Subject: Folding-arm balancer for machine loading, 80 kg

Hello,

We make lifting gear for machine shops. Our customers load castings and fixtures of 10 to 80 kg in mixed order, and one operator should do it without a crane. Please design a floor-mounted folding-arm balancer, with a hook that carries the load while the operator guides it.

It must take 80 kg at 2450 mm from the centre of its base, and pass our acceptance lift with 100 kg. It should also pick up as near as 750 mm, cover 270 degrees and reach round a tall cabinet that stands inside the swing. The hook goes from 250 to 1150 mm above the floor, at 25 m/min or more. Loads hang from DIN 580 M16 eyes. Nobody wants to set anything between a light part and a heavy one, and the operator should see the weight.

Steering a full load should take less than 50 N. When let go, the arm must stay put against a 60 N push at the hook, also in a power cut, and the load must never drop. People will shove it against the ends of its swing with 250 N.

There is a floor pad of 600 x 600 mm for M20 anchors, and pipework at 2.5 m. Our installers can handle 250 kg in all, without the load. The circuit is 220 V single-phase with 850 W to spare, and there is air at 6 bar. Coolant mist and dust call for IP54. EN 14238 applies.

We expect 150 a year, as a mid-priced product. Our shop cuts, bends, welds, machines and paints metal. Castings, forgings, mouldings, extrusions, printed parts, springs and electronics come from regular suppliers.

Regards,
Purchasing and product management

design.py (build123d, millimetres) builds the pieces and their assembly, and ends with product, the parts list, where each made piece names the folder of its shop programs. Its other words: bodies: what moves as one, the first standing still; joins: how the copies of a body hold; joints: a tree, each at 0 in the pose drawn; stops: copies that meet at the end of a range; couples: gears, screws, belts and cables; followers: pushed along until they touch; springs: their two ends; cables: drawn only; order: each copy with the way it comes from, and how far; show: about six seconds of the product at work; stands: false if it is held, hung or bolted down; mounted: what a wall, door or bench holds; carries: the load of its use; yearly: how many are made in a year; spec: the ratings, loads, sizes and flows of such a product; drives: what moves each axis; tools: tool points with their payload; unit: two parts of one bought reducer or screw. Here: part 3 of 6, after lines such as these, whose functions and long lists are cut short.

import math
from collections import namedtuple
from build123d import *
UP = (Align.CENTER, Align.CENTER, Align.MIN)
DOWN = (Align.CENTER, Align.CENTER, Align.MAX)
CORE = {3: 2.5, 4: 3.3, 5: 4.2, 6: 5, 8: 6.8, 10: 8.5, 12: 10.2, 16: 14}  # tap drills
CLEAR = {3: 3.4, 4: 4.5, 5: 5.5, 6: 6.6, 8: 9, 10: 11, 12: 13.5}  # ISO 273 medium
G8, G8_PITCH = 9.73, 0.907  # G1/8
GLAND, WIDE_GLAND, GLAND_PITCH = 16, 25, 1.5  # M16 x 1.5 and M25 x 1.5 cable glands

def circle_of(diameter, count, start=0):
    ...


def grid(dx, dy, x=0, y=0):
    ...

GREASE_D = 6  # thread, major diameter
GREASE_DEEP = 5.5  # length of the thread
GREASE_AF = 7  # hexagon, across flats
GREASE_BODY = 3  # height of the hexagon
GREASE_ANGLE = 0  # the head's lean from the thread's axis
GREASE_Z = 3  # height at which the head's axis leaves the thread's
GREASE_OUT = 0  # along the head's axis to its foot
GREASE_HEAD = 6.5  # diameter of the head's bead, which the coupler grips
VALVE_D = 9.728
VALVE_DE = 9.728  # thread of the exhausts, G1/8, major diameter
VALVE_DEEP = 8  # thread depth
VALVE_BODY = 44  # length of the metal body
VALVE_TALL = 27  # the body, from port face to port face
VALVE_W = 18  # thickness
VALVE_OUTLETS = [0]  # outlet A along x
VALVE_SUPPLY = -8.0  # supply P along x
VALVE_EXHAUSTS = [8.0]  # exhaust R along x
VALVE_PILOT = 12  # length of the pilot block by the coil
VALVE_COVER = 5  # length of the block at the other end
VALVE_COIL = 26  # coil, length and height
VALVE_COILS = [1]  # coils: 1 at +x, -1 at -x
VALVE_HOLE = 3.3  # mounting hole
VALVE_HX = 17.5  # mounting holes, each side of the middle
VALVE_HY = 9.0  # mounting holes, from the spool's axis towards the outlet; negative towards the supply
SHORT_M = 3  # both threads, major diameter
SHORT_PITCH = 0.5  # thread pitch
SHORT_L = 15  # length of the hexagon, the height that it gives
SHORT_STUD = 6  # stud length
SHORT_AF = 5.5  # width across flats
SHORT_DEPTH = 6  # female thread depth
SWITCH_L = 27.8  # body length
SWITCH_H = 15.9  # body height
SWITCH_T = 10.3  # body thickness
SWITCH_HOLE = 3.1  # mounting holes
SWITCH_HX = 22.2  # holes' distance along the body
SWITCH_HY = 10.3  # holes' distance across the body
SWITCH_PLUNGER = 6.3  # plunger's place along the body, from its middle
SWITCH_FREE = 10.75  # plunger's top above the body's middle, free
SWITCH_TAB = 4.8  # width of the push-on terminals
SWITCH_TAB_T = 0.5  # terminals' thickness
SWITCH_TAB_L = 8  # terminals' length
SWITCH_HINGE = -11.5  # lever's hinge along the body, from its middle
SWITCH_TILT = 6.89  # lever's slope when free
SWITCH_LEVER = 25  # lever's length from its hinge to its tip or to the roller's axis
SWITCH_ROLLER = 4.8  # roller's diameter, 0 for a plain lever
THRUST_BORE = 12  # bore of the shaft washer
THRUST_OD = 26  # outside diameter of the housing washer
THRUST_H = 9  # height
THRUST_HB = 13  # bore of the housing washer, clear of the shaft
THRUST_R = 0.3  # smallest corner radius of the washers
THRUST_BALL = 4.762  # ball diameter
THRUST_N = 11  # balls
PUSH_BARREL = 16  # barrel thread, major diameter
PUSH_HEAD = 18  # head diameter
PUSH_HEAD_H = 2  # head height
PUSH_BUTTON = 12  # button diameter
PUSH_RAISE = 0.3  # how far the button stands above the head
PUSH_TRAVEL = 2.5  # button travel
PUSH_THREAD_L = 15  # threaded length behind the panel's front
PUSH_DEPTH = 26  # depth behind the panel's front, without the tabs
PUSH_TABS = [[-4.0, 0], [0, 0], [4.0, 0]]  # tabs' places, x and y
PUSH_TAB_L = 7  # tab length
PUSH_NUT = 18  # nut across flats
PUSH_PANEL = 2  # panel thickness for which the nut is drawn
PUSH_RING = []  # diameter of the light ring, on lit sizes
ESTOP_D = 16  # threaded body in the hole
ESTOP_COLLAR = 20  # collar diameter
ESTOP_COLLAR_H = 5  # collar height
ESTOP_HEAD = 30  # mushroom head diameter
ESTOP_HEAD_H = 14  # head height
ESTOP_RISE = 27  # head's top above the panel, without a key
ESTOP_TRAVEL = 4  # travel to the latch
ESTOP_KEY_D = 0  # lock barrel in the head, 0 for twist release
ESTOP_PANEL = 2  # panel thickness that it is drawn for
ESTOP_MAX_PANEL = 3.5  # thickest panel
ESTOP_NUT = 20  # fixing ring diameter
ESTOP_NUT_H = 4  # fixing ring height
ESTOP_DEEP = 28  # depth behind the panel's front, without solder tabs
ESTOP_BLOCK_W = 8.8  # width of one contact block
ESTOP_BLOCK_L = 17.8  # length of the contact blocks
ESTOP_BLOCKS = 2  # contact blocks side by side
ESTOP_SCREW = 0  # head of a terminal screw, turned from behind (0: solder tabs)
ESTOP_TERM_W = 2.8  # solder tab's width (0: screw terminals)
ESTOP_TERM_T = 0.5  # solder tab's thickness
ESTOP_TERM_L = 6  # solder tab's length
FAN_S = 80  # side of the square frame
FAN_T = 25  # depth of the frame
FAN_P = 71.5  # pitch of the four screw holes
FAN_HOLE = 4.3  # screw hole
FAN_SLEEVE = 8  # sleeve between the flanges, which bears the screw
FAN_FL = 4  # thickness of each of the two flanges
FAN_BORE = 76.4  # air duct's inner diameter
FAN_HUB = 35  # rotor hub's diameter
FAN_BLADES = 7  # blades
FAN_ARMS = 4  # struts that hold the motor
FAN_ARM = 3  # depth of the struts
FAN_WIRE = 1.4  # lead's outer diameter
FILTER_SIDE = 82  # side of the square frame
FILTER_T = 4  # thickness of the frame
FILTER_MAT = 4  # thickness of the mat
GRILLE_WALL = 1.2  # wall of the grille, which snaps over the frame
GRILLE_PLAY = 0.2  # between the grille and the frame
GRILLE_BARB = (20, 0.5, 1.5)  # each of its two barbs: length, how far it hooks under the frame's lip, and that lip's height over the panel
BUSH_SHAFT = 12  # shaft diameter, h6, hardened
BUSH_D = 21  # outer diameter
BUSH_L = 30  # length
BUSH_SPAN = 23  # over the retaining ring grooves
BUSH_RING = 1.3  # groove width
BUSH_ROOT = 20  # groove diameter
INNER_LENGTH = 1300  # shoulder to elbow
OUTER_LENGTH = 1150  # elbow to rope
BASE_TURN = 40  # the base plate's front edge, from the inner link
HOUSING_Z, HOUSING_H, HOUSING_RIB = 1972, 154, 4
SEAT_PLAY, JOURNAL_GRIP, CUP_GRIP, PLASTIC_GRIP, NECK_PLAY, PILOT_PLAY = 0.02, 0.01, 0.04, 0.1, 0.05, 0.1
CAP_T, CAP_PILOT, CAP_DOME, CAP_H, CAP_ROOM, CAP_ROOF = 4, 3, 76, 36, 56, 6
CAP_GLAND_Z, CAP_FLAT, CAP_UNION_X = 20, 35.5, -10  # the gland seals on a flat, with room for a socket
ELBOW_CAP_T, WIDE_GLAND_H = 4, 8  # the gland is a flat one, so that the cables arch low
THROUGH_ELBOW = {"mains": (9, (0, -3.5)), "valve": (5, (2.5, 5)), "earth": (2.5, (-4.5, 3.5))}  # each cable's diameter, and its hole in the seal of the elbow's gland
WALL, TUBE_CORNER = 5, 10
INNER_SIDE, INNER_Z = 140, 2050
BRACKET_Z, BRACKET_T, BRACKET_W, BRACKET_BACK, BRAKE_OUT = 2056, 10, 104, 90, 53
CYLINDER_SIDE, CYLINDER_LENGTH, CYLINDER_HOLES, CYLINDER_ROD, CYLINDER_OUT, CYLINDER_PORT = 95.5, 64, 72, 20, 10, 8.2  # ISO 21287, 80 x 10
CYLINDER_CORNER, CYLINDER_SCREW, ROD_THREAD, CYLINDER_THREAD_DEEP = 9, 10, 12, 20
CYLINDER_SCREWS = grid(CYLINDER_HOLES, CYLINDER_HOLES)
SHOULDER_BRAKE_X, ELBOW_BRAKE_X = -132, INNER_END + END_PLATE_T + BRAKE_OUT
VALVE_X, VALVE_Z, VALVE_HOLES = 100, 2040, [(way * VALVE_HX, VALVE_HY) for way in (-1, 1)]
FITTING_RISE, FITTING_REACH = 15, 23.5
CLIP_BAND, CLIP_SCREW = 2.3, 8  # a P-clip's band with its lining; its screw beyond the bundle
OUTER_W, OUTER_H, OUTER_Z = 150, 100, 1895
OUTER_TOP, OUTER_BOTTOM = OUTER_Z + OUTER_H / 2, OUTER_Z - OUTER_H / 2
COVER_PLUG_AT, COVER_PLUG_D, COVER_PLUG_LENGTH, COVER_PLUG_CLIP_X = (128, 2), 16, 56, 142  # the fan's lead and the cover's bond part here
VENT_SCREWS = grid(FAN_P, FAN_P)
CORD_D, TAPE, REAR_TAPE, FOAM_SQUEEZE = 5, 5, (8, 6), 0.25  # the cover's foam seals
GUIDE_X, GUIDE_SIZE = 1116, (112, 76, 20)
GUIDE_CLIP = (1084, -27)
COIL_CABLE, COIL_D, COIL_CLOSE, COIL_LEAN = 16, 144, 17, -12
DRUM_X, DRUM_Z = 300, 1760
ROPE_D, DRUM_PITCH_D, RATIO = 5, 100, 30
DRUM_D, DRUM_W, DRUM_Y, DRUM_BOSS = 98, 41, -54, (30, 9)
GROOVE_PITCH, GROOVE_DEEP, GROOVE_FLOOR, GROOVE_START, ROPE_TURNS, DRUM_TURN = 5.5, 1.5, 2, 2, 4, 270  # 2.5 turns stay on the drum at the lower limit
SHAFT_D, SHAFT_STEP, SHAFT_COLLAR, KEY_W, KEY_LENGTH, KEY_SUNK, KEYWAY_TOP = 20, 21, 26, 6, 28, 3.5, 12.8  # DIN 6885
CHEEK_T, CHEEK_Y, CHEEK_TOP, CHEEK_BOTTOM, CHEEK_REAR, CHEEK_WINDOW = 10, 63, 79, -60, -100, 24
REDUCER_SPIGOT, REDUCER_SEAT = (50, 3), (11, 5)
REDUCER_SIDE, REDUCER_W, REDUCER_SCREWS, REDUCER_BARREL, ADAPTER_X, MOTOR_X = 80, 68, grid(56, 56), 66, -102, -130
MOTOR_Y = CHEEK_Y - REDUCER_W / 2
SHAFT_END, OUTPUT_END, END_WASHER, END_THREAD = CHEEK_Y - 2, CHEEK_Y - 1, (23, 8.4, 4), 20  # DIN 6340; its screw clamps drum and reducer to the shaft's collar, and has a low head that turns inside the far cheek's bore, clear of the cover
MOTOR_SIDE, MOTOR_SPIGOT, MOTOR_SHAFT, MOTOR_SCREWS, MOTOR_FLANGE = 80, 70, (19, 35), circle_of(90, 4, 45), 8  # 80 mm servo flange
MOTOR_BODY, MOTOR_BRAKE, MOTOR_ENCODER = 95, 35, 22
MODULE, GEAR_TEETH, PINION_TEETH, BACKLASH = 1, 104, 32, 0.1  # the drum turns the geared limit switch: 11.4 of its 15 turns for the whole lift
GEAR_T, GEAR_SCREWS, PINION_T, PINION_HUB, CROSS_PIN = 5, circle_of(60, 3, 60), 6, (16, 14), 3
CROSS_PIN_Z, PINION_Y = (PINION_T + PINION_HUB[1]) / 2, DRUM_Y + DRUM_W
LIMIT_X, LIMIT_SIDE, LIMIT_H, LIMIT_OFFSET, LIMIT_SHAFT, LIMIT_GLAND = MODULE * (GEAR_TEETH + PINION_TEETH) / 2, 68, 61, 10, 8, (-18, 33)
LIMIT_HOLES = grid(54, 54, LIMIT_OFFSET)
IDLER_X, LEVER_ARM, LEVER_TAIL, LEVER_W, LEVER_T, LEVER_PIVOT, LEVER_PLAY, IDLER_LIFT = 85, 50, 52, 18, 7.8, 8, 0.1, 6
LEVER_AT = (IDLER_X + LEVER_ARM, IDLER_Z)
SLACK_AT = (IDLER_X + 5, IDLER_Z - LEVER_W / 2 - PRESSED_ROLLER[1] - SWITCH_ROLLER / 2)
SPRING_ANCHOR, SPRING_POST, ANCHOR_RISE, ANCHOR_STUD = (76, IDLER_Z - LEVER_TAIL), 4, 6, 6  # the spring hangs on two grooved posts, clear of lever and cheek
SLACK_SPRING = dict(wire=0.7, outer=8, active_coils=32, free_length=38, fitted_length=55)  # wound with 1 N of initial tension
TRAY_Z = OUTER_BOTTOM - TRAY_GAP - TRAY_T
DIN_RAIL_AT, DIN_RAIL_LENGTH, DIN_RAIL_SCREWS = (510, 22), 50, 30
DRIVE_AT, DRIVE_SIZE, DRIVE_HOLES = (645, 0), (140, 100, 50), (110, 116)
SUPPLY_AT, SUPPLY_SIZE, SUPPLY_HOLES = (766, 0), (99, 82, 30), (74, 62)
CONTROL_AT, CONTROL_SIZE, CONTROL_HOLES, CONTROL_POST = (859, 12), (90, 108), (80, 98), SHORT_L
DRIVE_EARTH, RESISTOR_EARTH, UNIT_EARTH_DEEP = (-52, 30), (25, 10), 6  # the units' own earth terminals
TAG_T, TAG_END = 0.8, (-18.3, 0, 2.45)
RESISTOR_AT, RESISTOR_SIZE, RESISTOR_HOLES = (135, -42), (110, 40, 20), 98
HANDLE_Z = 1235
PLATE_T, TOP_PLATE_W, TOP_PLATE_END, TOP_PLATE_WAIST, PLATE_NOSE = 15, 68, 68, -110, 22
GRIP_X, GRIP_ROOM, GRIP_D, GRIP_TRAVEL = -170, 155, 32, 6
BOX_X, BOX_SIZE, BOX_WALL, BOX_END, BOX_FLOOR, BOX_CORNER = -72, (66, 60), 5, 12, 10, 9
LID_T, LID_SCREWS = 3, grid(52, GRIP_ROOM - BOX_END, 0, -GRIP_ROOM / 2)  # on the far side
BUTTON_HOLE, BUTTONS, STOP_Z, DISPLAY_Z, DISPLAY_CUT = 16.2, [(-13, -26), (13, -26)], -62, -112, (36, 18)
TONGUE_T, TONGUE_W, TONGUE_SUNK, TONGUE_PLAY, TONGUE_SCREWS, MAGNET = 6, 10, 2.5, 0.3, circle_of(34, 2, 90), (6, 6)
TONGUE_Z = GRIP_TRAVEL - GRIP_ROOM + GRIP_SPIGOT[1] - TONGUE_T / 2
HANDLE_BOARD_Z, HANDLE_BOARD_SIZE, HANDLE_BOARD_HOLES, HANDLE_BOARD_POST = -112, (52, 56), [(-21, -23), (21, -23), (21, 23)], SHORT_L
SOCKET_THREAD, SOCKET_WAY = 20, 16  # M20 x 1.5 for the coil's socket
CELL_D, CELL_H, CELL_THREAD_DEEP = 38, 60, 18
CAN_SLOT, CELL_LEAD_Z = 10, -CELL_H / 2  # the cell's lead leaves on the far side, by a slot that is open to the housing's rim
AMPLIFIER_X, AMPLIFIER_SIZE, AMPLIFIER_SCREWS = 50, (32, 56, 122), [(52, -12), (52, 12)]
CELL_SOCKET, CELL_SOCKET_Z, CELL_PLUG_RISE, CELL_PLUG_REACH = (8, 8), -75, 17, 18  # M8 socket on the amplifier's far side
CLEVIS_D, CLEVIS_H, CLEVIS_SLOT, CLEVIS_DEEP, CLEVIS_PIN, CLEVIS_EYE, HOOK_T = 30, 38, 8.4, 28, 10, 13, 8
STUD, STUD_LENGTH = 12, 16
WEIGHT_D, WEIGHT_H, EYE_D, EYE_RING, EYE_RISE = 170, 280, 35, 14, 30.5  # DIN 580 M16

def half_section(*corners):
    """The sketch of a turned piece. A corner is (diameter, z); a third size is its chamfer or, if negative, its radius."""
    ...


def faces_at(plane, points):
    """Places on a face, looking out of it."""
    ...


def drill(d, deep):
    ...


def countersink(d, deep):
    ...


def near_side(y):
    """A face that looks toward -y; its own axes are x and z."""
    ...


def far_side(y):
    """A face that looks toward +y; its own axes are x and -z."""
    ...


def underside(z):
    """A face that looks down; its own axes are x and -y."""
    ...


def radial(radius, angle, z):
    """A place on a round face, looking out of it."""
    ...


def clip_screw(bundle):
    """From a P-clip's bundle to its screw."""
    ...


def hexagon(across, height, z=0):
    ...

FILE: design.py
def make_gland():
    with BuildPart() as gland:
        revolve(half_section((10, -8), (GLAND, -8, 0.8), (GLAND, 9), (18.5, 9), (18.5, 22, -3.5), (10, 22)), axis=Axis.Z)
        add(hexagon(20, 5))
        add(hexagon(20, 8, 9))
        Cylinder(5, 44, mode=Mode.SUBTRACT)
    return gland.part


def make_wide_gland():
    """Its rubber insert has a hole for each cable."""
    with BuildPart() as gland:
        revolve(half_section((0, -8), (WIDE_GLAND, -8, 0.8), (WIDE_GLAND, 0), (28, 0), (28, WIDE_GLAND_H, -1.5), (0, WIDE_GLAND_H)), axis=Axis.Z)
        add(hexagon(30, 5))
        for d, place in THROUGH_ELBOW.values():
            with Locations((*place, WIDE_GLAND_H)):
                drill(d + 0.1, WIDE_GLAND_H + 8)
    return gland.part


def make_p_clip(bundle):
    """The bundle runs along y, and the screw stands at +x."""
    with BuildPart() as clip:
        with BuildSketch(Plane.XZ):
            with Locations((0, bundle / 2 + CLIP_BAND)):
                Circle(bundle / 2 + CLIP_BAND)
            Rectangle(clip_screw(bundle) + 6, 1.6, align=(Align.MIN, Align.MIN))
            with Locations((0, bundle / 2 + CLIP_BAND)):
                Circle(bundle / 2, mode=Mode.SUBTRACT)
        extrude(amount=6, both=True)
        with Locations((clip_screw(bundle), 0, 1.6)):
            drill(5.3, 1.6)
    return clip.part


def make_air_fitting(mouths, thread=G8, stub=0):
    """A push-in elbow or branch tee for 8 mm hose. A stub takes a second hose behind the wall."""
    with BuildPart() as fitting:
        add(hexagon(thread + 3.3, 5))
        Cylinder(thread / 2, 6 + bool(stub), align=DOWN)
        Cylinder(6.5, FITTING_RISE, align=UP)
        with Locations((0, 0, FITTING_RISE)):
            Sphere(7.2)
        if stub:
            Cylinder(5.7, stub, align=DOWN)
        ways = [Pos(0, 0, FITTING_RISE) * Rot(0, 0, angle) * Rot(0, 90, 0) for angle in mouths]
        with Locations(*ways):
            Cylinder(7.5, FITTING_REACH - 2.5, align=UP)
            Cylinder(6, FITTING_REACH, align=UP)
        with Locations(*ways):
            Cylinder(2.8, FITTING_REACH, align=UP, mode=Mode.SUBTRACT)
            with Locations((0, 0, FITTING_REACH)):
                drill(8.2, 16)
        with Locations((0, 0, FITTING_RISE + 1)):
            drill(5.2, FITTING_RISE + 8 + stub)
        if stub:
            with Locations(underside(-stub)):
                drill(8.2, 14)
    return fitting.part


def make_silencer():
    with BuildPart() as silencer:
        add(hexagon(12, 4))
        Cylinder(4.5, 6, align=UP)
        Cylinder(G8 / 2, 6, align=DOWN)
        with Locations((0, 0, 3)):
            drill(5, 9)
    return silencer.part


CYLINDER_PORTS = (CYLINDER_PORT, CYLINDER_LENGTH - CYLINDER_PORT)


def make_cylinder_body():
    with BuildPart() as body:
        with BuildSketch() as outline:
            RectangleRounded(CYLINDER_SIDE, CYLINDER_SIDE, CYLINDER_CORNER)
            with Locations(*[(x, y) for x in (-14, 14) for y in (-CYLINDER_SIDE / 2, CYLINDER_SIDE / 2)]):  # sensor grooves
                Rectangle(5, 6, mode=Mode.SUBTRACT)
        extrude(amount=CYLINDER_LENGTH)
        with faces_at(underside(0), CYLINDER_SCREWS):
            drill(CYLINDER_SCREW, CYLINDER_THREAD_DEEP)
            drill(CORE[CYLINDER_SCREW], CYLINDER_LENGTH)
        with faces_at(Plane.XY.offset(CYLINDER_LENGTH), CYLINDER_SCREWS):
            drill(CYLINDER_SCREW, CYLINDER_THREAD_DEEP)
        with Locations(*[radial(CYLINDER_SIDE / 2, 0, z) for z in CYLINDER_PORTS]):
            drill(G8, 7.5)
        with Locations((0, 0, CYLINDER_LENGTH)):
            drill(CYLINDER_ROD + 0.1, CYLINDER_LENGTH - 16)
    return body.part


def make_cylinder_rod():
    end = CYLINDER_LENGTH + CYLINDER_OUT
    with BuildPart() as rod:
        revolve(half_section((0, 16), (CYLINDER_ROD, 16), (CYLINDER_ROD, end, 0.5), (ROD_THREAD, end), (ROD_THREAD, end - CYLINDER_THREAD_DEEP), (0, end - CYLINDER_THREAD_DEEP)), axis=Axis.Z)
        with Locations((0, 10.5, end), (0, -10.5, end)):
            Box(CYLINDER_ROD, 4, 5, align=DOWN, mode=Mode.SUBTRACT)
    return rod.part


VALVE_PORTS = [(x, 1) for x in VALVE_OUTLETS] + [(x, -1) for x in (VALVE_SUPPLY, *VALVE_EXHAUSTS)]


def valve_port(x, side):
    return Pos(x, side * VALVE_TALL / 2, VALVE_W / 2) * Rot(-90 * side, 0, 0)


def make_mains_plug():
    with BuildPart() as plug:
        revolve(half_section((0, 0), (13, 0), (15, 20), (48, 32), (48, 85, 2), (37, 85), (37, 103, 1), (0, 103)), axis=Axis.Z)
        with Locations((9.5, 0, 103), (-9.5, 0, 103)):
            Cylinder(2.4, 19, align=UP)
    return plug.part


def make_air_coupler():
    with BuildPart() as coupler:
        revolve(half_section((8.2, 0), (14, 0, 1), (14, 22), (12, 22), (12, 30), (7.2, 32), (9.5, 35), (7.2, 42), (5, 42), (5, 16), (8.2, 16)), axis=Axis.Z)
    return coupler.part


# ---- The reducer and the motor; the reducer's case and output are in the hoist's own axes, the other parts stand along z
ALONG_INPUT = Pos(0, MOTOR_Y, 0) * Rot(0, -90, 0)  # z runs from the drum's axis toward the motor
INPUT_END = -MOTOR_X - 4
OUTPUT_D, WHEEL_D, WHEEL_Y, PINION_D, INPUT_BEARING = 35, 68, 13, 24, 42


def make_reducer_case():
    with BuildPart() as case:
        with BuildSketch(near_side(CHEEK_Y)):
            RectangleRounded(REDUCER_SIDE, REDUCER_SIDE, 6)
        extrude(amount=REDUCER_W)
        with Locations(far_side(CHEEK_Y)):
            Cylinder((REDUCER_SPIGOT[0] - SEAT_PLAY) / 2, REDUCER_SPIGOT[1], align=UP)
        with Locations(ALONG_INPUT):
            Cylinder(REDUCER_BARREL / 2, -ADAPTER_X, align=UP)
        with BuildSketch(Plane(ALONG_INPUT).offset(-ADAPTER_X)):
            RectangleRounded(MOTOR_SIDE, MOTOR_SIDE, 7)
        extrude(amount=ADAPTER_X - MOTOR_X)
        with Locations(Pos(0, MOTOR_Y, 0) * Rot(90, 0, 0)):
            Cylinder(OUTPUT_D / 2 + 0.05, REDUCER_W + 2 * REDUCER_SPIGOT[1], mode=Mode.SUBTRACT)
            Cylinder(WHEEL_D / 2 + 1, 2 * WHEEL_Y + 16.2, mode=Mode.SUBTRACT)
        with Locations(ALONG_INPUT * Pos(0, 0, -MOTOR_X)):
            drill(MOTOR_SPIGOT, 4)
            drill(32, 44)
            drill(PINION_D + 0.1, -MOTOR_X)
            with Locations((0, 0, -50)):
                drill(INPUT_BEARING + 0.1, 20.1)
            with Locations(*MOTOR_SCREWS):
                drill(5, 14)
        with faces_at(far_side(CHEEK_Y), REDUCER_SCREWS):
            drill(6, 12)
    return case.part


def make_reducer_output():
    with BuildPart() as output:
        with Locations(Pos(0, MOTOR_Y, 0) * Rot(-90, 0, 0)):
            Cylinder(OUTPUT_D / 2, 2 * (OUTPUT_END - MOTOR_Y))
            with Locations((0, 0, WHEEL_Y), (0, 0, -WHEEL_Y - 8)):
                Cylinder(WHEEL_D / 2, 8, align=UP)
            Cylinder(SHAFT_D / 2, REDUCER_W, mode=Mode.SUBTRACT)
            Box(KEYWAY_TOP, KEY_W, REDUCER_W, align=(Align.MIN, Align.CENTER, Align.CENTER), mode=Mode.SUBTRACT)
    return output.part


def make_reducer_input():
    d, length = MOTOR_SHAFT
    with BuildPart() as shaft:
        revolve(half_section((0, 19), (16, 19), (PINION_D, 34), (PINION_D, -MOTOR_X - 70), (INPUT_BEARING, -MOTOR_X - 70), (INPUT_BEARING, -MOTOR_X - 50),
                             (PINION_D, -MOTOR_X - 50), (PINION_D, -MOTOR_X - 44), (30, -MOTOR_X - 44), (30, INPUT_END - 1), (d, INPUT_END - 1), (d, -MOTOR_X - length - 1), (0, -MOTOR_X - length - 1)), axis=Axis.Z)
        with Locations((0, 0, INPUT_END)):
            Box(12.4, KEY_W, length - 3, align=(Align.MIN, Align.CENTER, Align.MAX), mode=Mode.SUBTRACT)
    return shaft.part


MOTOR_PLUGS = dict(power=(14, 76), brake=(-16, MOTOR_BODY + 18), encoder=(0, MOTOR_BODY + MOTOR_BRAKE + 11))  # across and along the motor's top
PLUG_RISE = MOTOR_SIDE / 2 + 8


def motor_section(z):
    with BuildSketch(Plane.XY.offset(z)) as section:
        Rectangle(MOTOR_SIDE, MOTOR_SIDE)
        chamfer(section.vertices(), 6)
        with Locations(*circle_of(96, 4, 45)):  # room for the screws
            Circle(8.5, mode=Mode.SUBTRACT)
    return section.sketch


def motor_plug(name):
    across, along = MOTOR_PLUGS[name]
    with Locations((MOTOR_SIDE / 2 - 6, across, along)):
        Box(21, 16, 18, align=(Align.MIN, Align.CENTER, Align.CENTER))


def make_motor_stator():
    with BuildPart() as stator:
        with BuildSketch():
            RectangleRounded(MOTOR_SIDE, MOTOR_SIDE, 7)
            with Locations(*MOTOR_SCREWS):
                Circle(CLEAR[5] / 2, mode=Mode.SUBTRACT)
        extrude(amount=MOTOR_FLANGE)
        extrude(motor_section(MOTOR_FLANGE), amount=MOTOR_BODY - MOTOR_FLANGE)
        Cylinder(MOTOR_SPIGOT / 2 - 0.01, 3, align=DOWN)
        motor_plug("power")
        add(revolve(half_section((0, -3), (20.1, -3), (20.1, 16), (45, 16), (45, 80), (15.1, 80), (15.1, MOTOR_BODY), (0, MOTOR_BODY)), axis=Axis.Z, mode=Mode.PRIVATE), mode=Mode.SUBTRACT)
    return stator.part


def make_motor_rotor():
    d, length = MOTOR_SHAFT
    end = MOTOR_BODY + MOTOR_BRAKE + 10
    with BuildPart() as rotor:
        revolve(half_section((0, -length), (d - SEAT_PLAY, -length, 0.8), (d - SEAT_PLAY, -3), (20, -3), (20, 16.1), (44, 16.1), (44, 79.9), (15, 79.9), (15, end), (0, end)), axis=Axis.Z)
        with BuildSketch(Plane.YZ):
            with Locations((0, -19)):
                SlotOverall(25, KEY_W, rotation=90)
        extrude(amount=12)
    return rotor.part


def make_motor_brake():
    with BuildPart() as brake:
        extrude(motor_section(MOTOR_BODY), amount=MOTOR_BRAKE)
        motor_plug("brake")
        Cylinder(7.6, 400, mode=Mode.SUBTRACT)
    return brake.part


def make_motor_encoder():
    z = MOTOR_BODY + MOTOR_BRAKE
    with BuildPart() as encoder:
        revolve(half_section((15.2, z), (72, z), (72, z + MOTOR_ENCODER, -4), (0, z + MOTOR_ENCODER), (0, z + 11), (15.2, z + 11)), axis=Axis.Z)
        motor_plug("encoder")
    return encoder.part


def make_spring_anchor(groove):
    with BuildPart() as anchor:
        d, root = SPRING_POST, SPRING_POST - 2 * SLACK_SPRING["wire"]
        revolve(half_section((0, -ANCHOR_STUD), (d, -ANCHOR_STUD, 0.4), (d, groove - 1), (root, groove - 1), (root, groove + 1), (d, groove + 1), (d, groove + 3, 0.4), (0, groove + 3)), axis=Axis.Z)
        add(hexagon(6, 2))
    return anchor.part


def make_geared_limit_switch():
    """It stands on z = 0, about its shaft."""
    with BuildPart() as case:
        with BuildSketch():
            with Locations((LIMIT_OFFSET, 0)):
                RectangleRounded(LIMIT_SIDE, LIMIT_SIDE, 6)
        extrude(amount=LIMIT_H)
        fillet(case.edges().group_by(Axis.Z)[-1], 2)
        with Locations(Pos(LIMIT_OFFSET + LIMIT_SIDE / 2, *LIMIT_GLAND) * Rot(0, 90, 0)):
            Cylinder(8, 14, align=UP)
        with Locations((0, 0, LIMIT_H)):
            drill(LIMIT_SHAFT + 0.02, 40)
        with faces_at(underside(0), LIMIT_HOLES):
            drill(4, 8)
    return case.part


def make_limit_shaft():
    """In the pinion's axes."""
    d, end = LIMIT_SHAFT - SEAT_PLAY, CHEEK_Y - PINION_Y - LIMIT_H + 40
    with BuildPart() as shaft:
        revolve(half_section((0, 0), (d, 0, 0.5), (d, end), (0, end)), axis=Axis.Z)
        with Locations(radial(LIMIT_SHAFT / 2, 0, CROSS_PIN_Z)):
            drill(CROSS_PIN, LIMIT_SHAFT)
    return shaft.part


# ---- Units on the tray: each stands on z = 0
DRIVE_PLUGS = dict(mains=(-52, -32), motor=(-18, -32), resistor=(-18, 30), encoder=(16, -32), stop=(52, -32), control=(52, 4))
DRIVE_PLUG_H = 10


def make_servo_drive():
    length, width, height = DRIVE_SIZE
    with BuildPart() as drive:
        Box(length, DRIVE_HOLES[1] + 10, 3, align=UP)
        Box(length, width, height, align=UP)
        with Locations(*[(x, y, 8) for x in range(-44, 45, 8) for y in (-width / 2, width / 2)]):  # cooling ribs
            Box(4, 6, height - 16, align=UP, mode=Mode.SUBTRACT)
        with faces_at(Plane.XY.offset(height), DRIVE_PLUGS.values()):
            Box(14, 24, DRIVE_PLUG_H, align=UP)
        with faces_at(Plane.XY.offset(3), grid(*DRIVE_HOLES)):
            drill(CLEAR[4], 3)
        with Locations((*DRIVE_EARTH, height)):
            drill(4, UNIT_EARTH_DEEP)
    return drive.part


def make_power_supply():
    length, width, height = SUPPLY_SIZE
    with BuildPart() as supply:
        Box(length, width, height, align=UP)
        with Locations((length / 2, 0, 8)):
            Box(17, width - 4, height, align=(Align.MAX, Align.CENTER, Align.MIN), mode=Mode.SUBTRACT)
        with Locations(*[(length / 2 - 9, 9.5 * k, 8) for k in range(-2, 3)]):  # plus, minus, earth, N, L
            Box(12, 8, 10, align=UP)
        with Locations(*[(x, y, height) for x in range(-38, 23, 12) for y in range(-30, 31, 12)]):
            drill(5, 1)
        with faces_at(underside(0), grid(*SUPPLY_HOLES)):
            drill(3, 4)
    return supply.part


DIN_RAIL = (35, 7.5)  # EN 60715

BREAKER_SIZE, RELAY_SIZE = (82, 18, 50), (82, 22.5, 70)  # to the terminals' step


def make_din_rail():
    width, height = DIN_RAIL
    with BuildPart() as rail:
        with BuildSketch(Plane.XZ):
            Polygon((-13.5, 0), (13.5, 0), (13.5, height - 1), (width / 2, height - 1), (width / 2, height), (12.5, height), (12.5, 1), (-12.5, 1), (-12.5, height), (-width / 2, height), (-width / 2, height - 1), (-13.5, height - 1), align=None)
        extrude(amount=DIN_RAIL_LENGTH / 2, both=True)
        with Locations(*[(0, way * DIN_RAIL_SCREWS / 2, 1) for way in (-1, 1)]):
            drill(CLEAR[4], 1)
    return rail.part


def make_rail_unit(size, front):
    """A case that snaps onto the rail; front: the corners between its two terminal steps."""
    (length, width, height), rail = size, DIN_RAIL[1]
    with BuildPart() as case:
        with BuildSketch(Plane.XZ):
            Polygon((-length / 2, 3), (length / 2, 3), (length / 2, height), (22.5, height), *front, (-22.5, height), (-length / 2, height), align=None)
            with Locations((0, rail)):
                Rectangle(DIN_RAIL[0], 1, align=(Align.CENTER, Align.MAX), mode=Mode.SUBTRACT)
                Rectangle(DIN_RAIL[0] - 1.2, rail, align=(Align.CENTER, Align.MAX), mode=Mode.SUBTRACT)
        extrude(amount=width / 2, both=True)
    return case.part


def make_breaker():
    return make_rail_unit(BREAKER_SIZE, [(22.5, 70), (6, 70), (2, 79), (-2, 79), (-4, 70), (-22.5, 70)])


def make_safety_relay():
    return make_rail_unit(RELAY_SIZE, [(22.5, 90), (-22.5, 90)])


def make_vent_filter():
    """The frame, which stays on the cover."""
    length, hook, lip = GRILLE_BARB
    with BuildPart() as frame:
        with BuildSketch():
            RectangleRounded(FILTER_SIDE, FILTER_SIDE, 4)
            Circle(FAN_BORE / 2, mode=Mode.SUBTRACT)
        extrude(amount=FILTER_T)
        with Locations(*[(way * FILTER_SIDE / 2, 0) for way in (-1, 1)]):
            Box(2 * (hook + GRILLE_PLAY), length + 2, lip, align=UP, mode=Mode.SUBTRACT)
        with faces_at(Plane.XY.offset(FILTER_T), VENT_SCREWS):
            countersink(4, FILTER_T)
    return frame.part


def make_filter_mat():
    with BuildPart() as mat:
        with BuildSketch():
            RectangleRounded(FILTER_SIDE, FILTER_SIDE, 4)
        extrude(amount=FILTER_MAT)
    return mat.part


def make_filter_grille():
    (length, hook, lip), inside, room = GRILLE_BARB, FILTER_SIDE + 2 * GRILLE_PLAY, FILTER_T + FILTER_MAT
    with BuildPart() as grille:
        with BuildSketch():
            RectangleRounded(inside + 2 * GRILLE_WALL, inside + 2 * GRILLE_WALL, 4 + GRILLE_WALL)
        extrude(amount=room + GRILLE_WALL)
        with BuildSketch():
            RectangleRounded(inside, inside, 4)
        extrude(amount=room, mode=Mode.SUBTRACT)
        with BuildSketch(Plane.XY.offset(room)):
            with GridLocations(8, 0, 9, 1):
                SlotOverall(72, 6, rotation=90)
        extrude(amount=GRILLE_WALL, mode=Mode.SUBTRACT)
        with BuildSketch(Plane.XZ):
            Polygon((inside / 2, 0), (inside / 2, lip), (FILTER_SIDE / 2 - hook, lip), align=None)
            mirror(about=Plane.YZ)
        extrude(amount=length / 2, both=True)
    return grille.part


def make_cover_plug():
    """Along z; its nose stands in the socket."""
    with BuildPart() as plug:
        revolve(half_section((0, -COVER_PLUG_LENGTH / 2), (COVER_PLUG_D - 4, -COVER_PLUG_LENGTH / 2, 1), (COVER_PLUG_D - 4, -14), (COVER_PLUG_D, -14, 1), (COVER_PLUG_D, 0), (11, 0), (11, 10, 0.5), (0, 10)), axis=Axis.Z)
    return plug.part


def make_cover_socket():
    with BuildPart() as socket:
        revolve(half_section((11, 0), (COVER_PLUG_D, 0), (COVER_PLUG_D, COVER_PLUG_LENGTH / 2, 1), (0, COVER_PLUG_LENGTH / 2), (0, 10), (11, 10)), axis=Axis.Z)
    return socket.part


def make_resistor():
    length, width, height = RESISTOR_SIZE
    with BuildPart() as resistor:
        Box(length, width, 2, align=UP)
        Box(RESISTOR_HOLES - 14, width, height, align=UP)
        with Locations(*[(0, y, height) for y in range(-15, 16, 6)]):
            Box(length, 2, 4, mode=Mode.SUBTRACT)
        with Locations(*[(way * RESISTOR_HOLES / 2, 0, 2) for way in (-1, 1)]):
            drill(CLEAR[4], 2)
        with faces_at(near_side(-width / 2), [RESISTOR_EARTH]):
            drill(4, UNIT_EARTH_DEEP)
    return resistor.part


def make_earth_tag():
    with BuildPart() as tag:
        with BuildSketch():
            Circle(4.25)
            Rectangle(9, 4, align=(Align.MAX, Align.CENTER))
            Circle(2.15, mode=Mode.SUBTRACT)
        extrude(amount=TAG_T)
        with Locations(Pos(*TAG_END) * Rot(0, 90, 0)):
            Cylinder(TAG_END[2], 10.5, align=UP)
    return tag.part


# ---- Units of the handle
PLUG_Z, PLUG_REACH, COUPLING_LENGTH = 24, 34, 56


def make_coil_coupling():
    with BuildPart() as coupling:
        revolve(half_section((0, 0), (22, 0, 1), (22, 18), (27, 18, 1), (27, 38, 1), (22, 38), (22, COUPLING_LENGTH, 1), (0, COUPLING_LENGTH)), axis=Axis.Z)
    return coupling.part


def make_coil_socket():
    with BuildPart() as socket:
        revolve(half_section((0, -10), (SOCKET_THREAD, -10, 0.8), (SOCKET_THREAD, 0), (25, 0), (25, 3), (23, 3), (23, 10), (0, 10)), axis=Axis.Z)
    return socket.part


def make_coil_plug():
    with BuildPart() as plug:
        revolve(half_section((23, 4), (27, 4, 0.6), (27, 15, 0.6), (22, 15), (22, PLUG_Z + 11, -5), (0, PLUG_Z + 11), (0, 10), (23, 10)), axis=Axis.Z)
        with Locations(Pos(0, 0, PLUG_Z) * Rot(0, 90, 0)):
            Cylinder(10, PLUG_REACH, align=UP)
    return plug.part


def make_rope_eye():
    with BuildPart() as eye:
        with BuildSketch(Plane.XZ):
            Circle(11)
            Rectangle(10, 22, align=(Align.CENTER, Align.MIN))
            Circle(CLEVIS_PIN / 2 + 0.05, mode=Mode.SUBTRACT)
        extrude(amount=HOOK_T / 2, both=True)
        revolve(half_section((0, 16), (7, 16), (10, 22), (10, 70, 1.5), (ROPE_D + 0.2, 70), (ROPE_D + 0.2, 30), (0, 30)), axis=Axis.Z)
    return eye.part


def make_load_cell():
    with BuildPart() as cell:
        revolve(half_section((STUD, -CELL_H), (CELL_D - 8, -CELL_H), (CELL_D - 8, 12 - CELL_H), (CELL_D, 12 - CELL_H, 1), (CELL_D, -12, 1), (CELL_D - 8, -12), (CELL_D - 8, 0), (STUD, 0),
                             (STUD, -CELL_THREAD_DEEP), (0, -CELL_THREAD_DEEP), (0, CELL_THREAD_DEEP - CELL_H), (STUD, CELL_THREAD_DEEP - CELL_H)), axis=Axis.Z)
        with Locations(radial(CELL_D / 2 - 1, 90, CELL_LEAD_Z)):
            Cylinder(3.5, 4, align=UP)
    return cell.part


CELL_PLUG = far_side(AMPLIFIER_SIZE[1] / 2).location * Pos(AMPLIFIER_X, -CELL_SOCKET_Z) * Rot(0, 0, -90)  # its outlet points up


def make_amplifier():
    length, width, height = AMPLIFIER_SIZE
    with BuildPart() as case:
        with Locations((AMPLIFIER_X, 0, 0)):
            Box(length, width, height, align=DOWN)
        fillet(case.edges().filter_by(Axis.Y).group_by(Axis.Z)[0].sort_by(Axis.X)[-1], 18)
        chamfer(case.faces().filter_by(Axis.Y).edges(), 1.5)
        with Locations(*AMPLIFIER_SCREWS):
            drill(4, 12)
        with Locations(CELL_PLUG):
            Cylinder(CELL_SOCKET[0] / 2, CELL_SOCKET[1], align=UP)
    return case.part


def make_cell_plug():
    d, length = CELL_SOCKET
    with BuildPart() as plug:
        revolve(half_section((d, 2), (10, 2, 0.4), (10, 10, 0.4), (9, 10), (9, CELL_PLUG_RISE + 4.5, -2), (0, CELL_PLUG_RISE + 4.5), (0, length), (d, length)), axis=Axis.Z)
        with Locations(Pos(0, 0, CELL_PLUG_RISE) * Rot(0, 90, 0)):
            Cylinder(4, CELL_PLUG_REACH, align=UP)
    return plug.part


def make_display():
    with BuildPart() as display:
        Box(DISPLAY_CUT[0] + 6, DISPLAY_CUT[1] + 6, 2, align=UP)
        with BuildSketch():
            RectangleRounded(DISPLAY_CUT[0] - 0.4, DISPLAY_CUT[1] - 0.4, 1.5)
        extrude(amount=-12)
        with Locations((0, 0, 2)):
            Box(DISPLAY_CUT[0] - 4, DISPLAY_CUT[1] - 4, 1, mode=Mode.SUBTRACT)
    return display.part


def make_hand_sensor():
    with BuildPart() as sensor:
        revolve(half_section((0, -24), (6, -24), (6, -20), (8, -20), (8, 0), (10, 0), (10, 2, 0.5), (0, 2)), axis=Axis.Z)
    return sensor.part


def make_weight():
    with BuildPart() as weight:
        revolve(half_section((0, -WEIGHT_H), (WEIGHT_D, -WEIGHT_H, 3), (WEIGHT_D, 0, 3), (16, 0), (16, -34), (0, -34)), axis=Axis.Z)
    return weight.part


def make_eye_bolt():
    with BuildPart() as eye:
        revolve(half_section((0, -27), (16, -27, 1), (16, 0), (EYE_D, 0), (EYE_D, 5), (22, 11), (0, 11)), axis=Axis.Z)
        with Locations(Pos(0, 0, EYE_RISE) * Rot(0, 90, 0)):
            Torus((EYE_D + EYE_RING) / 2, EYE_RING / 2)
    return eye.part


# ---- Units as sold
def make_grease_nipple():
    lean = math.radians(GREASE_ANGLE)
    along = (math.sin(lean), 0, math.cos(lean))
    with BuildPart() as nipple:
        Cylinder(GREASE_D / 2, GREASE_DEEP, align=(Align.CENTER, Align.CENTER, Align.MAX))
        chamfer(nipple.edges().group_by(Axis.Z)[0], 0.6)
        with BuildSketch():
            RegularPolygon(GREASE_AF / 2, 6, major_radius=False, rotation=30)  # a flat faces +x
        extrude(amount=GREASE_BODY)
        with BuildSketch(Plane(origin=(0, 0, GREASE_Z), x_dir=(along[2], 0, -along[0]), z_dir=(0, -1, 0))):  # half the head
            f = GREASE_OUT
            Polygon((0, 0), (3, 0), (3, f), (2.45, f + 1.4), (2.45, f + 2.8), (GREASE_HEAD / 2, f + 3.8), (GREASE_HEAD / 2, f + 4.9), (1.6, f + 7.5), (0, f + 7.5), align=None)
        revolve(axis=Axis((0, 0, GREASE_Z), along))
        with Locations(Plane(origin=(0, 0, GREASE_Z), x_dir=(along[2], 0, -along[0]), z_dir=along).offset(GREASE_OUT + 7.5)):
            Cylinder(1, 1, mode=Mode.SUBTRACT)
            with Locations((0, 0, -0.9)):
                Sphere(0.9)  # the ball that closes it
        with Locations((0, 0, -GREASE_DEEP)):
            Cylinder(1.25, GREASE_DEEP + GREASE_Z, align=(Align.CENTER, Align.CENTER, Align.MIN), mode=Mode.SUBTRACT)
    return nipple.part


def make_ball_bush():
    recess = 0.03 * BUSH_D
    with BuildPart() as bush:
        Cylinder(BUSH_D / 2, BUSH_L, align=UP)
        chamfer(bush.edges().filter_by(GeomType.CIRCLE), 0.02 * BUSH_D)
        with Locations((0, 0, (BUSH_L - BUSH_SPAN) / 2), (0, 0, (BUSH_L + BUSH_SPAN) / 2 - BUSH_RING)):  # grooves for retaining rings
            Cylinder(BUSH_D, BUSH_RING, align=UP, mode=Mode.SUBTRACT)
            Cylinder(BUSH_ROOT / 2, BUSH_RING, align=UP)
        with Locations((0, 0, 0), (0, 0, BUSH_L - recess)):  # the end rings lie a little inside the sleeve
            Cylinder(0.3 * BUSH_D + 0.2 * BUSH_SHAFT, recess, align=UP, mode=Mode.SUBTRACT)
        Cylinder(BUSH_SHAFT / 2 + 0.02, BUSH_L, align=UP, mode=Mode.SUBTRACT)
    return bush.part


def make_valve_body():
    with BuildPart() as body:
        with Locations((0, 0, VALVE_W / 2)):
            Box(VALVE_BODY, VALVE_TALL, VALVE_W)
        fillet(body.edges().filter_by(Axis.X), 1)
        with Locations((-VALVE_HX, VALVE_HY), (VALVE_HX, VALVE_HY)):
            Cylinder(VALVE_HOLE / 2, 3 * VALVE_W, mode=Mode.SUBTRACT)
        with Locations(*[Location((x, VALVE_TALL / 2, VALVE_W / 2), (90, 0, 0)) for x in VALVE_OUTLETS], Location((VALVE_SUPPLY, -VALVE_TALL / 2, VALVE_W / 2), (90, 0, 0))):
            Cylinder(VALVE_D / 2, 2 * VALVE_DEEP, mode=Mode.SUBTRACT)
        with Locations(*[Location((x, -VALVE_TALL / 2, VALVE_W / 2), (90, 0, 0)) for x in VALVE_EXHAUSTS]):
            Cylinder(VALVE_DE / 2, 2 * VALVE_DEEP, mode=Mode.SUBTRACT)
    return body.part


def make_valve_ends():
    with BuildPart() as ends:
        for side, long in ((1, VALVE_PILOT), (-1, VALVE_COVER)):
            with Locations((side * (VALVE_BODY + long) / 2, 0, VALVE_W / 2)):
                Box(long, VALVE_TALL - 1, VALVE_W - 0.6)
        fillet(ends.edges().filter_by(Axis.X), 1)
        for side in VALVE_COILS:  # the button that switches the valve by hand
            with Locations(Location((side * (VALVE_BODY + VALVE_PILOT) / 2, VALVE_TALL / 2 - 0.5, VALVE_W / 2), (90, 0, 0))):
                Cylinder(3.2, 4, mode=Mode.SUBTRACT)
                Cylinder(2.5, 4)
    return ends.part


def make_valve_coil():
    with BuildPart() as coil:
        for side in VALVE_COILS:
            x, top = side * (VALVE_BODY / 2 + VALVE_PILOT), VALVE_TALL / 2 - 1
            with Locations((x + side * (VALVE_COIL / 2 + 0.1), top - VALVE_COIL / 2, VALVE_W / 2)):
                Box(VALVE_COIL - 0.2, VALVE_COIL, VALVE_W - 0.4)
            with Locations((x + side * (VALVE_COIL / 2 + 0.5), top + 13, VALVE_W / 2)):
                Box(VALVE_COIL - 1, 26, VALVE_W - 2)  # the plug
            with Locations(Location((x + side * (VALVE_COIL + 2), top + 15, VALVE_W / 2), (0, 90, 0))):
                Cylinder(0.36 * VALVE_W, 12)  # its cable gland
                Cylinder(3.5, 13, mode=Mode.SUBTRACT)
            with Locations(Location((x + side * (VALVE_COIL + 1.5), top - VALVE_COIL / 2, VALVE_W / 2), (0, 90, 0))):
                Cylinder(0.34 * VALVE_W, 5)  # the nut that holds the coil
            with Locations((x + side * VALVE_COIL / 2, top + 26, VALVE_W / 2)):
                with Locations(Rotation(90, 0, 0)):
                    Cylinder(2.5, 3, mode=Mode.SUBTRACT)  # the plug's screw, sunk
        chamfer(coil.edges().filter_by(Axis.Y), 0.8)
    return coil.part


def make_short_standoff():
    up, down = (Align.CENTER, Align.CENTER, Align.MIN), (Align.CENTER, Align.CENTER, Align.MAX)
    with BuildPart() as standoff:
        Cylinder(0.59 * SHORT_AF, SHORT_L, align=up)
        chamfer(standoff.edges().filter_by(GeomType.CIRCLE), 0.08 * SHORT_AF)  # turned ends, which cut the hexagon's corners
        with BuildSketch():
            RegularPolygon(SHORT_AF / 2, 6, major_radius=False, rotation=30)
        extrude(amount=SHORT_L, mode=Mode.INTERSECT)
        with Locations((0, 0, SHORT_L)):
            Cylinder(SHORT_M / 2, SHORT_DEPTH, align=down, mode=Mode.SUBTRACT)  # female thread, at its major diameter
        Cylinder(SHORT_M / 2 - 0.65 * SHORT_PITCH, 1.5 * SHORT_PITCH, align=down)  # undercut
        with Locations((0, 0, -1.5 * SHORT_PITCH)):
            Cylinder(SHORT_M / 2, SHORT_STUD - 1.5 * SHORT_PITCH, align=down)  # stud
        chamfer(standoff.edges().group_by(Axis.Z)[0], 0.6 * SHORT_PITCH)
    return standoff.part


def make_switch_body():
    mid = SWITCH_T / 2
    with BuildPart() as body:
        with Locations((0, 0, mid)):
            Box(SWITCH_L, SWITCH_H, SWITCH_T)
        fillet(body.edges().filter_by(Axis.Z), 1)
        with Locations(*[(SWITCH_HINGE, SWITCH_H / 2 + 0.2, z) for z in (1.2, SWITCH_T - 1.2)]):
            Box(3, 2, 2.4)  # ears that hold the lever's pin
        with Locations((SWITCH_HINGE, SWITCH_H / 2 + 0.25, mid)):
            Cylinder(0.8, SWITCH_T - 2, mode=Mode.SUBTRACT)
        with Locations(*[(s * SWITCH_HX / 2, -s * SWITCH_HY / 2, mid) for s in (-1, 1)]):
            Cylinder(SWITCH_HOLE / 2, SWITCH_T, mode=Mode.SUBTRACT)
        with Locations((0, 0, SWITCH_T)):
            Box(14, 8, 0.5, mode=Mode.SUBTRACT)  # the sunk field for the ratings
        with Locations(Location((SWITCH_PLUNGER, SWITCH_H / 2, mid), (90, 0, 0))):
            Cylinder(2, 12, mode=Mode.SUBTRACT)
        with Locations((-9, -SWITCH_H / 2 - SWITCH_TAB_L / 2 + 0.5, mid)):
            Box(SWITCH_TAB_T, SWITCH_TAB_L + 1, SWITCH_TAB)  # common
        with Locations(*[(SWITCH_L / 2 + SWITCH_TAB_L / 2 - 0.5, y, mid) for y in (4.5, -1.5)]):
            Box(SWITCH_TAB_L + 1, SWITCH_TAB_T, SWITCH_TAB)  # normally closed, normally open
        with Locations(Location((-9, -SWITCH_H / 2 - SWITCH_TAB_L + 3, mid), (0, 90, 0))):
            Cylinder(0.8, 3, mode=Mode.SUBTRACT)
        with Locations(Location((SWITCH_L / 2 + SWITCH_TAB_L - 3, 1.5, mid), (90, 0, 0))):
            Cylinder(0.8, 9, mode=Mode.SUBTRACT)
    return body.part


def make_switch_lever():
    hinge, mid = SWITCH_H / 2 + 0.25, SWITCH_T / 2
    with BuildPart() as lever:
        with Locations((SWITCH_HINGE, hinge, mid)):
            Cylinder(0.7, SWITCH_T - 2.2)  # the pin that it swings on
        with Locations(Location((SWITCH_HINGE, hinge, mid), (0, 0, SWITCH_TILT))):
            with Locations((SWITCH_LEVER / 2, 0.65, 0)):
                Box(SWITCH_LEVER, 0.5, 4.4)
            if SWITCH_ROLLER:
                with Locations(*[(SWITCH_LEVER, 0.4 + SWITCH_ROLLER / 4 + 0.5, z) for z in (-1.95, 1.95)]):
                    Box(3, SWITCH_ROLLER / 2 + 1, 0.5)  # cheeks
                with Locations((SWITCH_LEVER, 1.2 + SWITCH_ROLLER / 2, 0)):
                    Cylinder(SWITCH_ROLLER / 2, 3.2)  # the roller, which turns on its rivet
                    Cylinder(0.8, 5)
        with Locations(Location((SWITCH_PLUNGER, SWITCH_FREE + 0.1, mid), (90, 0, 0))):
            Cylinder(1.5, 4, align=(Align.CENTER, Align.CENTER, Align.MIN))  # the plunger, which goes down with the lever
    return lever.part


def thrust_helper(bore, outside):
    with BuildPart() as washer:
        Cylinder(outside / 2, (THRUST_H - 0.55 * THRUST_BALL) / 2, align=(Align.CENTER, Align.CENTER, Align.MIN))
        Cylinder(bore / 2, THRUST_H, mode=Mode.SUBTRACT)
        fillet(washer.edges().filter_by(GeomType.CIRCLE).group_by(Axis.Z)[0], THRUST_R)
        with Locations((0, 0, THRUST_H / 2 + 0.02 * THRUST_BALL - 0.02)):
            Torus((THRUST_BORE + THRUST_OD) / 4, 0.52 * THRUST_BALL, mode=Mode.SUBTRACT)  # the groove that the balls run in
    return washer.part


def make_thrust_housing_washer():
    return thrust_helper(THRUST_HB, THRUST_OD)


def make_thrust_balls():
    with BuildPart() as balls:
        Cylinder((THRUST_BORE + THRUST_OD) / 4 + 0.58 * THRUST_BALL, 0.35 * THRUST_BALL)  # the cage
        Cylinder((THRUST_BORE + THRUST_OD) / 4 - 0.58 * THRUST_BALL, THRUST_H, mode=Mode.SUBTRACT)
        with PolarLocations((THRUST_BORE + THRUST_OD) / 4, THRUST_N):
            Sphere(THRUST_BALL / 2)
    return Pos(0, 0, THRUST_H / 2) * balls.part


def make_thrust_shaft_washer():
    return Location((0, 0, THRUST_H), (180, 0, 0)) * thrust_helper(THRUST_BORE, THRUST_OD - 0.2)


def make_push_body():
    with BuildPart() as body:
        with Locations((0, 0, PUSH_HEAD_H / 2)):
            Cylinder(PUSH_HEAD / 2, PUSH_HEAD_H)
        chamfer(body.edges().sort_by(Axis.Z)[-1], 0.8)
        with Locations((0, 0, -PUSH_THREAD_L / 2)):
            Cylinder(PUSH_BARREL / 2, PUSH_THREAD_L)
        with Locations((0, 0, -PUSH_DEPTH / 2)):
            Cylinder(PUSH_BARREL / 2 - 1, PUSH_DEPTH)  # plastic switch block
        with Locations(*[(x, y, -PUSH_DEPTH - PUSH_TAB_L / 2) for x, y in PUSH_TABS]):
            Box(0.5, 2.2 if PUSH_BARREL < 14 else 2.8, PUSH_TAB_L)
        with Locations(*[Location((x, y, -PUSH_DEPTH - PUSH_TAB_L + 2), (0, 90, 0)) for x, y in PUSH_TABS]):
            Cylinder(0.6, 1, mode=Mode.SUBTRACT)
        for ring in PUSH_RING:  # light ring round the button
            with Locations((0, 0, PUSH_HEAD_H)):
                Cylinder(ring / 2, 0.5, mode=Mode.SUBTRACT)
        with Locations((0, 0, PUSH_HEAD_H - 2.6 - PUSH_TRAVEL)):
            Cylinder(PUSH_BUTTON / 2 + 0.1, 9, align=(Align.CENTER, Align.CENTER, Align.MIN), mode=Mode.SUBTRACT)
    return body.part


def make_push_button():
    with BuildPart() as button:
        with Locations((0, 0, PUSH_HEAD_H - 2.5)):
            Cylinder(PUSH_BUTTON / 2, 2.5 + PUSH_RAISE, align=(Align.CENTER, Align.CENTER, Align.MIN))
        fillet(button.edges().sort_by(Axis.Z)[-1], 0.25)
    return button.part


def make_push_nut():
    with BuildPart() as nut:
        with BuildSketch(Plane.XY.offset(-PUSH_PANEL)):
            RegularPolygon(PUSH_NUT / 2, 6, major_radius=False)
            Circle(PUSH_BARREL / 2 + 0.04, mode=Mode.SUBTRACT)
        extrude(amount=-3)
    return nut.part


def make_estop_body():
    with BuildPart() as body:
        Cylinder(ESTOP_COLLAR / 2, ESTOP_COLLAR_H, align=(Align.CENTER, Align.CENTER, Align.MIN))
        fillet(body.edges().group_by(Axis.Z)[-1], 1.2)
        Cylinder(ESTOP_D / 2, ESTOP_MAX_PANEL + ESTOP_NUT_H + 2, rotation=(180, 0, 0), align=(Align.CENTER, Align.CENTER, Align.MIN))
        with Locations((0, 0, ESTOP_COLLAR_H)):
            Cylinder(0.41 * ESTOP_D + 0.15, 2 * ESTOP_TRAVEL + 2, mode=Mode.SUBTRACT)  # the head's stem slides here
    return body.part


def make_estop_head():
    with BuildPart() as head:
        with Locations((0, 0, ESTOP_RISE - ESTOP_HEAD_H / 2)):
            Cylinder(ESTOP_HEAD / 2, ESTOP_HEAD_H)
        fillet(head.edges().group_by(Axis.Z)[-1], 0.5 * ESTOP_HEAD_H)
        fillet(head.edges().group_by(Axis.Z)[0], 1.5)
        with Locations((0, 0, ESTOP_COLLAR_H - 0.8)):
            Cylinder(0.41 * ESTOP_D, ESTOP_RISE - ESTOP_COLLAR_H - 2, align=(Align.CENTER, Align.CENTER, Align.MIN))
        if ESTOP_KEY_D:
            with Locations((0, 0, ESTOP_RISE - 1)):
                Cylinder(ESTOP_KEY_D / 2, 5, align=(Align.CENTER, Align.CENTER, Align.MIN))
            with Locations((0, 0, ESTOP_RISE + 4)):
                Box(2, 0.55 * ESTOP_KEY_D, 6, mode=Mode.SUBTRACT)  # keyway
        else:
            with BuildSketch(Plane.XY.offset(ESTOP_RISE)):  # arrows that show the way to turn
                for a in (0, 120, 240):
                    SlotArc(CenterArc((0, 0), 0.19 * ESTOP_HEAD, a, 60), 0.035 * ESTOP_HEAD)
                    with Locations(Location((0.19 * ESTOP_HEAD * math.cos(math.radians(a)), 0.19 * ESTOP_HEAD * math.sin(math.radians(a)), 0), (0, 0, a + 30))):
                        RegularPolygon(0.07 * ESTOP_HEAD, 3)
            extrude(amount=-0.7, mode=Mode.SUBTRACT)
    return head.part


def make_estop_nut():
    with BuildPart() as nut:
        with Locations((0, 0, -ESTOP_PANEL - ESTOP_NUT_H / 2)):
            Cylinder(ESTOP_NUT / 2, ESTOP_NUT_H)
            with PolarLocations(ESTOP_NUT / 2, 12):
                Cylinder(0.05 * ESTOP_NUT, ESTOP_NUT_H, mode=Mode.SUBTRACT)
            Cylinder(ESTOP_D / 2, ESTOP_NUT_H, mode=Mode.SUBTRACT)
    return nut.part


def make_estop_contacts():
    top = -ESTOP_MAX_PANEL - ESTOP_NUT_H - 2
    with BuildPart() as contacts:
        with Locations((0, 0, top - 3)):
            Box(ESTOP_COLLAR, ESTOP_COLLAR, 6)  # coupling on the body's end
        fillet(contacts.edges().filter_by(Axis.Z), 2)
        with Locations((0, 0, (top - 6 - ESTOP_DEEP) / 2)):
            with GridLocations(ESTOP_BLOCK_W, 0, ESTOP_BLOCKS, 1):
                Box(ESTOP_BLOCK_W - 0.3, ESTOP_BLOCK_L, ESTOP_DEEP + top - 6)
        if ESTOP_SCREW:
            with GridLocations(ESTOP_BLOCK_W, ESTOP_BLOCK_L, ESTOP_BLOCKS, 2):
                with Locations((0, 0, 8 - ESTOP_DEEP)):
                    Box(4.5, 12, 4.5, mode=Mode.SUBTRACT)  # the wire goes in at the block's end
            with GridLocations(ESTOP_BLOCK_W, ESTOP_BLOCK_L - 10, ESTOP_BLOCKS, 2):
                with Locations((0, 0, -ESTOP_DEEP)):
                    Cylinder(ESTOP_SCREW / 2 + 0.5, 6, mode=Mode.SUBTRACT)
                with Locations((0, 0, 2.2 - ESTOP_DEEP)):
                    Cylinder(ESTOP_SCREW / 2, 2.4)  # terminal screw, sunk
                with Locations((0, 0, 1 - ESTOP_DEEP)):
                    Box(ESTOP_SCREW, 1, 1.6, mode=Mode.SUBTRACT)
        else:
            with Locations((0, 0, -ESTOP_DEEP - ESTOP_TERM_L / 2)):
                with GridLocations(ESTOP_BLOCK_W, ESTOP_BLOCK_L - 1.6 * ESTOP_TERM_W, ESTOP_BLOCKS, 2):
                    Box(ESTOP_TERM_W, ESTOP_TERM_T, ESTOP_TERM_L)
    return contacts.part


def make_fan_frame():
    with BuildPart() as frame:
        with BuildSketch(Plane.XY, Plane.XY.offset(FAN_T - FAN_FL)):
            RectangleRounded(FAN_S, FAN_S, (FAN_S - FAN_P) * 0.42)
        extrude(amount=FAN_FL)
        with Locations((0, 0, FAN_T / 2)):
            Cylinder(FAN_S / 2 - 0.2, FAN_T)
            Cylinder(FAN_BORE / 2, FAN_T, mode=Mode.SUBTRACT)
        with Locations((0, 0, FAN_ARM / 2)):
            Cylinder(FAN_HUB / 2, FAN_ARM)  # motor's base, with the circuit board inside
        reach = (FAN_BORE + 1 - FAN_HUB) / 2 + 1
        for k in range(FAN_ARMS):
            with Locations(Location((0, 0, 0), (0, 0, 360 / FAN_ARMS * k - 90)) * Location((FAN_HUB / 2 - 1 + reach / 2, 0, FAN_ARM / 2))):
                Box(reach, 2 * FAN_WIRE + 1.4, FAN_ARM)
        with Locations(*[(x, y, FAN_T / 2) for x, y in VENT_SCREWS]):
            Cylinder(FAN_SLEEVE / 2, FAN_T)
            Cylinder(FAN_HOLE / 2, FAN_T, mode=Mode.SUBTRACT)
        with Locations((0, -FAN_HUB / 2 + 1 - FAN_S / 2, FAN_WIRE / 2)):
            Box(2 * FAN_WIRE + 0.1, FAN_S, FAN_WIRE + 0.1, mode=Mode.SUBTRACT)  # the leads' channel, out through the flange
    return frame.part


def make_fan_rotor():
    low, high = FAN_ARM + 0.4, FAN_T - 0.5
    tall, tip = high - low - 0.8, FAN_BORE / 2 - 0.012 * FAN_S - 0.1
    with BuildPart() as blade:
        for r, lean in ((FAN_HUB / 2 - 0.6, 48), (tip + 2, 28)):
            c, s = math.cos(math.radians(lean)), math.sin(math.radians(lean))
            half = tall / s / 2 * 0.94
            with BuildSketch(Plane((r, 0, (low + high) / 2), (0, c, s), (1, 0, 0))):
                with BuildLine():
                    ThreePointArc((-half, 0), (0, half * 0.14 + 0.5 + FAN_S / 150), (half, 0))
                    ThreePointArc((half, 0), (0, half * 0.14), (-half, 0))
                make_face()
        loft()
        with Locations((0, 0, (low + high) / 2)):
            Cylinder(tip, high - low, mode=Mode.INTERSECT)
    with BuildPart() as rotor:
        with Locations((0, 0, (low + high) / 2)):
            Cylinder(FAN_HUB / 2, high - low)
        fillet(rotor.edges().group_by(Axis.Z)[-1], FAN_HUB * 0.04)
        for k in range(FAN_BLADES):
            add(blade.part.rotate(Axis.Z, 360 / FAN_BLADES * k))
    return rotor.part


# ======== Where things stand

BASE = Rot(0, 0, BASE_TURN)
LINK = Pos(INNER_LENGTH, 0, 0)
HOIST = LINK * Pos(DRUM_X, 0, DRUM_Z)
HANDLE = Pos(INNER_LENGTH + OUTER_LENGTH, 0, HANDLE_Z)
SHAFT = HOIST * Rot(0, -DRUM_TURN, 0)
DRUM = SHAFT * far_side(DRUM_Y).location
MOTOR = HOIST * ALONG_INPUT * Pos(0, 0, -MOTOR_X)
BOX = HANDLE * Pos(BOX_X, 0, 0)
FLIP = Rot(180, 0, 0)
BRAKES = [Pos(SHOULDER_BRAKE_X, 0, BRACKET_Z) * Rot(0, 0, 180), Pos(ELBOW_BRAKE_X, 0, BRACKET_Z)]  # +x looks away from the link
VALVE = near_side(-INNER_SIDE / 2).location * Pos(VALVE_X, VALVE_Z)
BRAKE_PORTS = [[place * FLIP * radial(CYLINDER_SIDE / 2, 0, z) for z in CYLINDER_PORTS] for place in BRAKES]
AIR_ELBOWS = [BRAKE_PORTS[1][0], *(VALVE * valve_port(*port) * Rot(0, 0, 180) for port in VALVE_PORTS[:2])]
CAP_Z = HOUSING_Z + HOUSING_H
CAP_UNION = Pos(CAP_UNION_X, 0, CAP_Z + CAP_H) * Rot(0, 0, 195)
DRIVE = LINK * Pos(*DRIVE_AT, TRAY_Z) * FLIP
LIMIT = HOIST * near_side(CHEEK_Y).location * Pos(LIMIT_X, 0)
PINION = HOIST * far_side(PINION_Y).location * Pos(LIMIT_X, 0) * Rot(0, 0, 180 + (180 + DRUM_TURN * GEAR_TEETH) / PINION_TEETH)
SLACK_SWITCH = HOIST * near_side(SWITCH_T - CHEEK_Y).location * Pos(*SLACK_AT)
LEVER_Y = LEVER_PLAY - CHEEK_Y + LEVER_T
SPRING_Y = LEVER_Y + ANCHOR_RISE
SPRING_ENDS = [(x, SPRING_Y, SPRING_ANCHOR[1]) for x in (SPRING_ANCHOR[0] + SPRING_POST / 2, LEVER_AT[0] - SPRING_POST / 2)]
CONTROL = LINK * Pos(*CONTROL_AT, TRAY_Z - CONTROL_POST) * FLIP
HANDLE_BOARD = BOX * far_side(BOX_FLOOR - BOX_SIZE[1] / 2 + HANDLE_BOARD_POST).location * Pos(0, -HANDLE_BOARD_Z)
LID_Y = BOX_SIZE[1] / 2 + LID_T
GUIDE_Z = OUTER_BOTTOM - GUIDE_SIZE[2]
TONGUE = HANDLE * Pos(GRIP_X, 0, TONGUE_Z - TONGUE_T / 2)
LEAD_Y, LEAD_Z = GUIDE_CLIP[1] - clip_screw(COIL_CABLE), GUIDE_Z - CLIP_BAND - COIL_CABLE / 2
COUPLING_AT = (990, LEAD_Y - 2, LEAD_Z - 3)
COIL_END_Z = HANDLE_Z + PLATE_T + CLIP_BAND + COIL_CABLE / 2
MAINS_PLUG_AT, COUPLER_AT = (-350, 620, 24), (-760, 60, 7)  # on the floor behind the column
CORD_Y = OUTER_W / 2 - CORD_D * (1 - FOAM_SQUEEZE) / 2  # in the wedge between the tube's round corner and the cover's side
CORD_Z = OUTER_BOTTOM + TUBE_CORNER - math.sqrt((TUBE_CORNER + OUTER_W / 2 - CORD_Y) ** 2 - (CORD_Y - OUTER_W / 2 + TUBE_CORNER) ** 2)
RESISTOR = LINK * Pos(*RESISTOR_AT, OUTER_BOTTOM) * FLIP
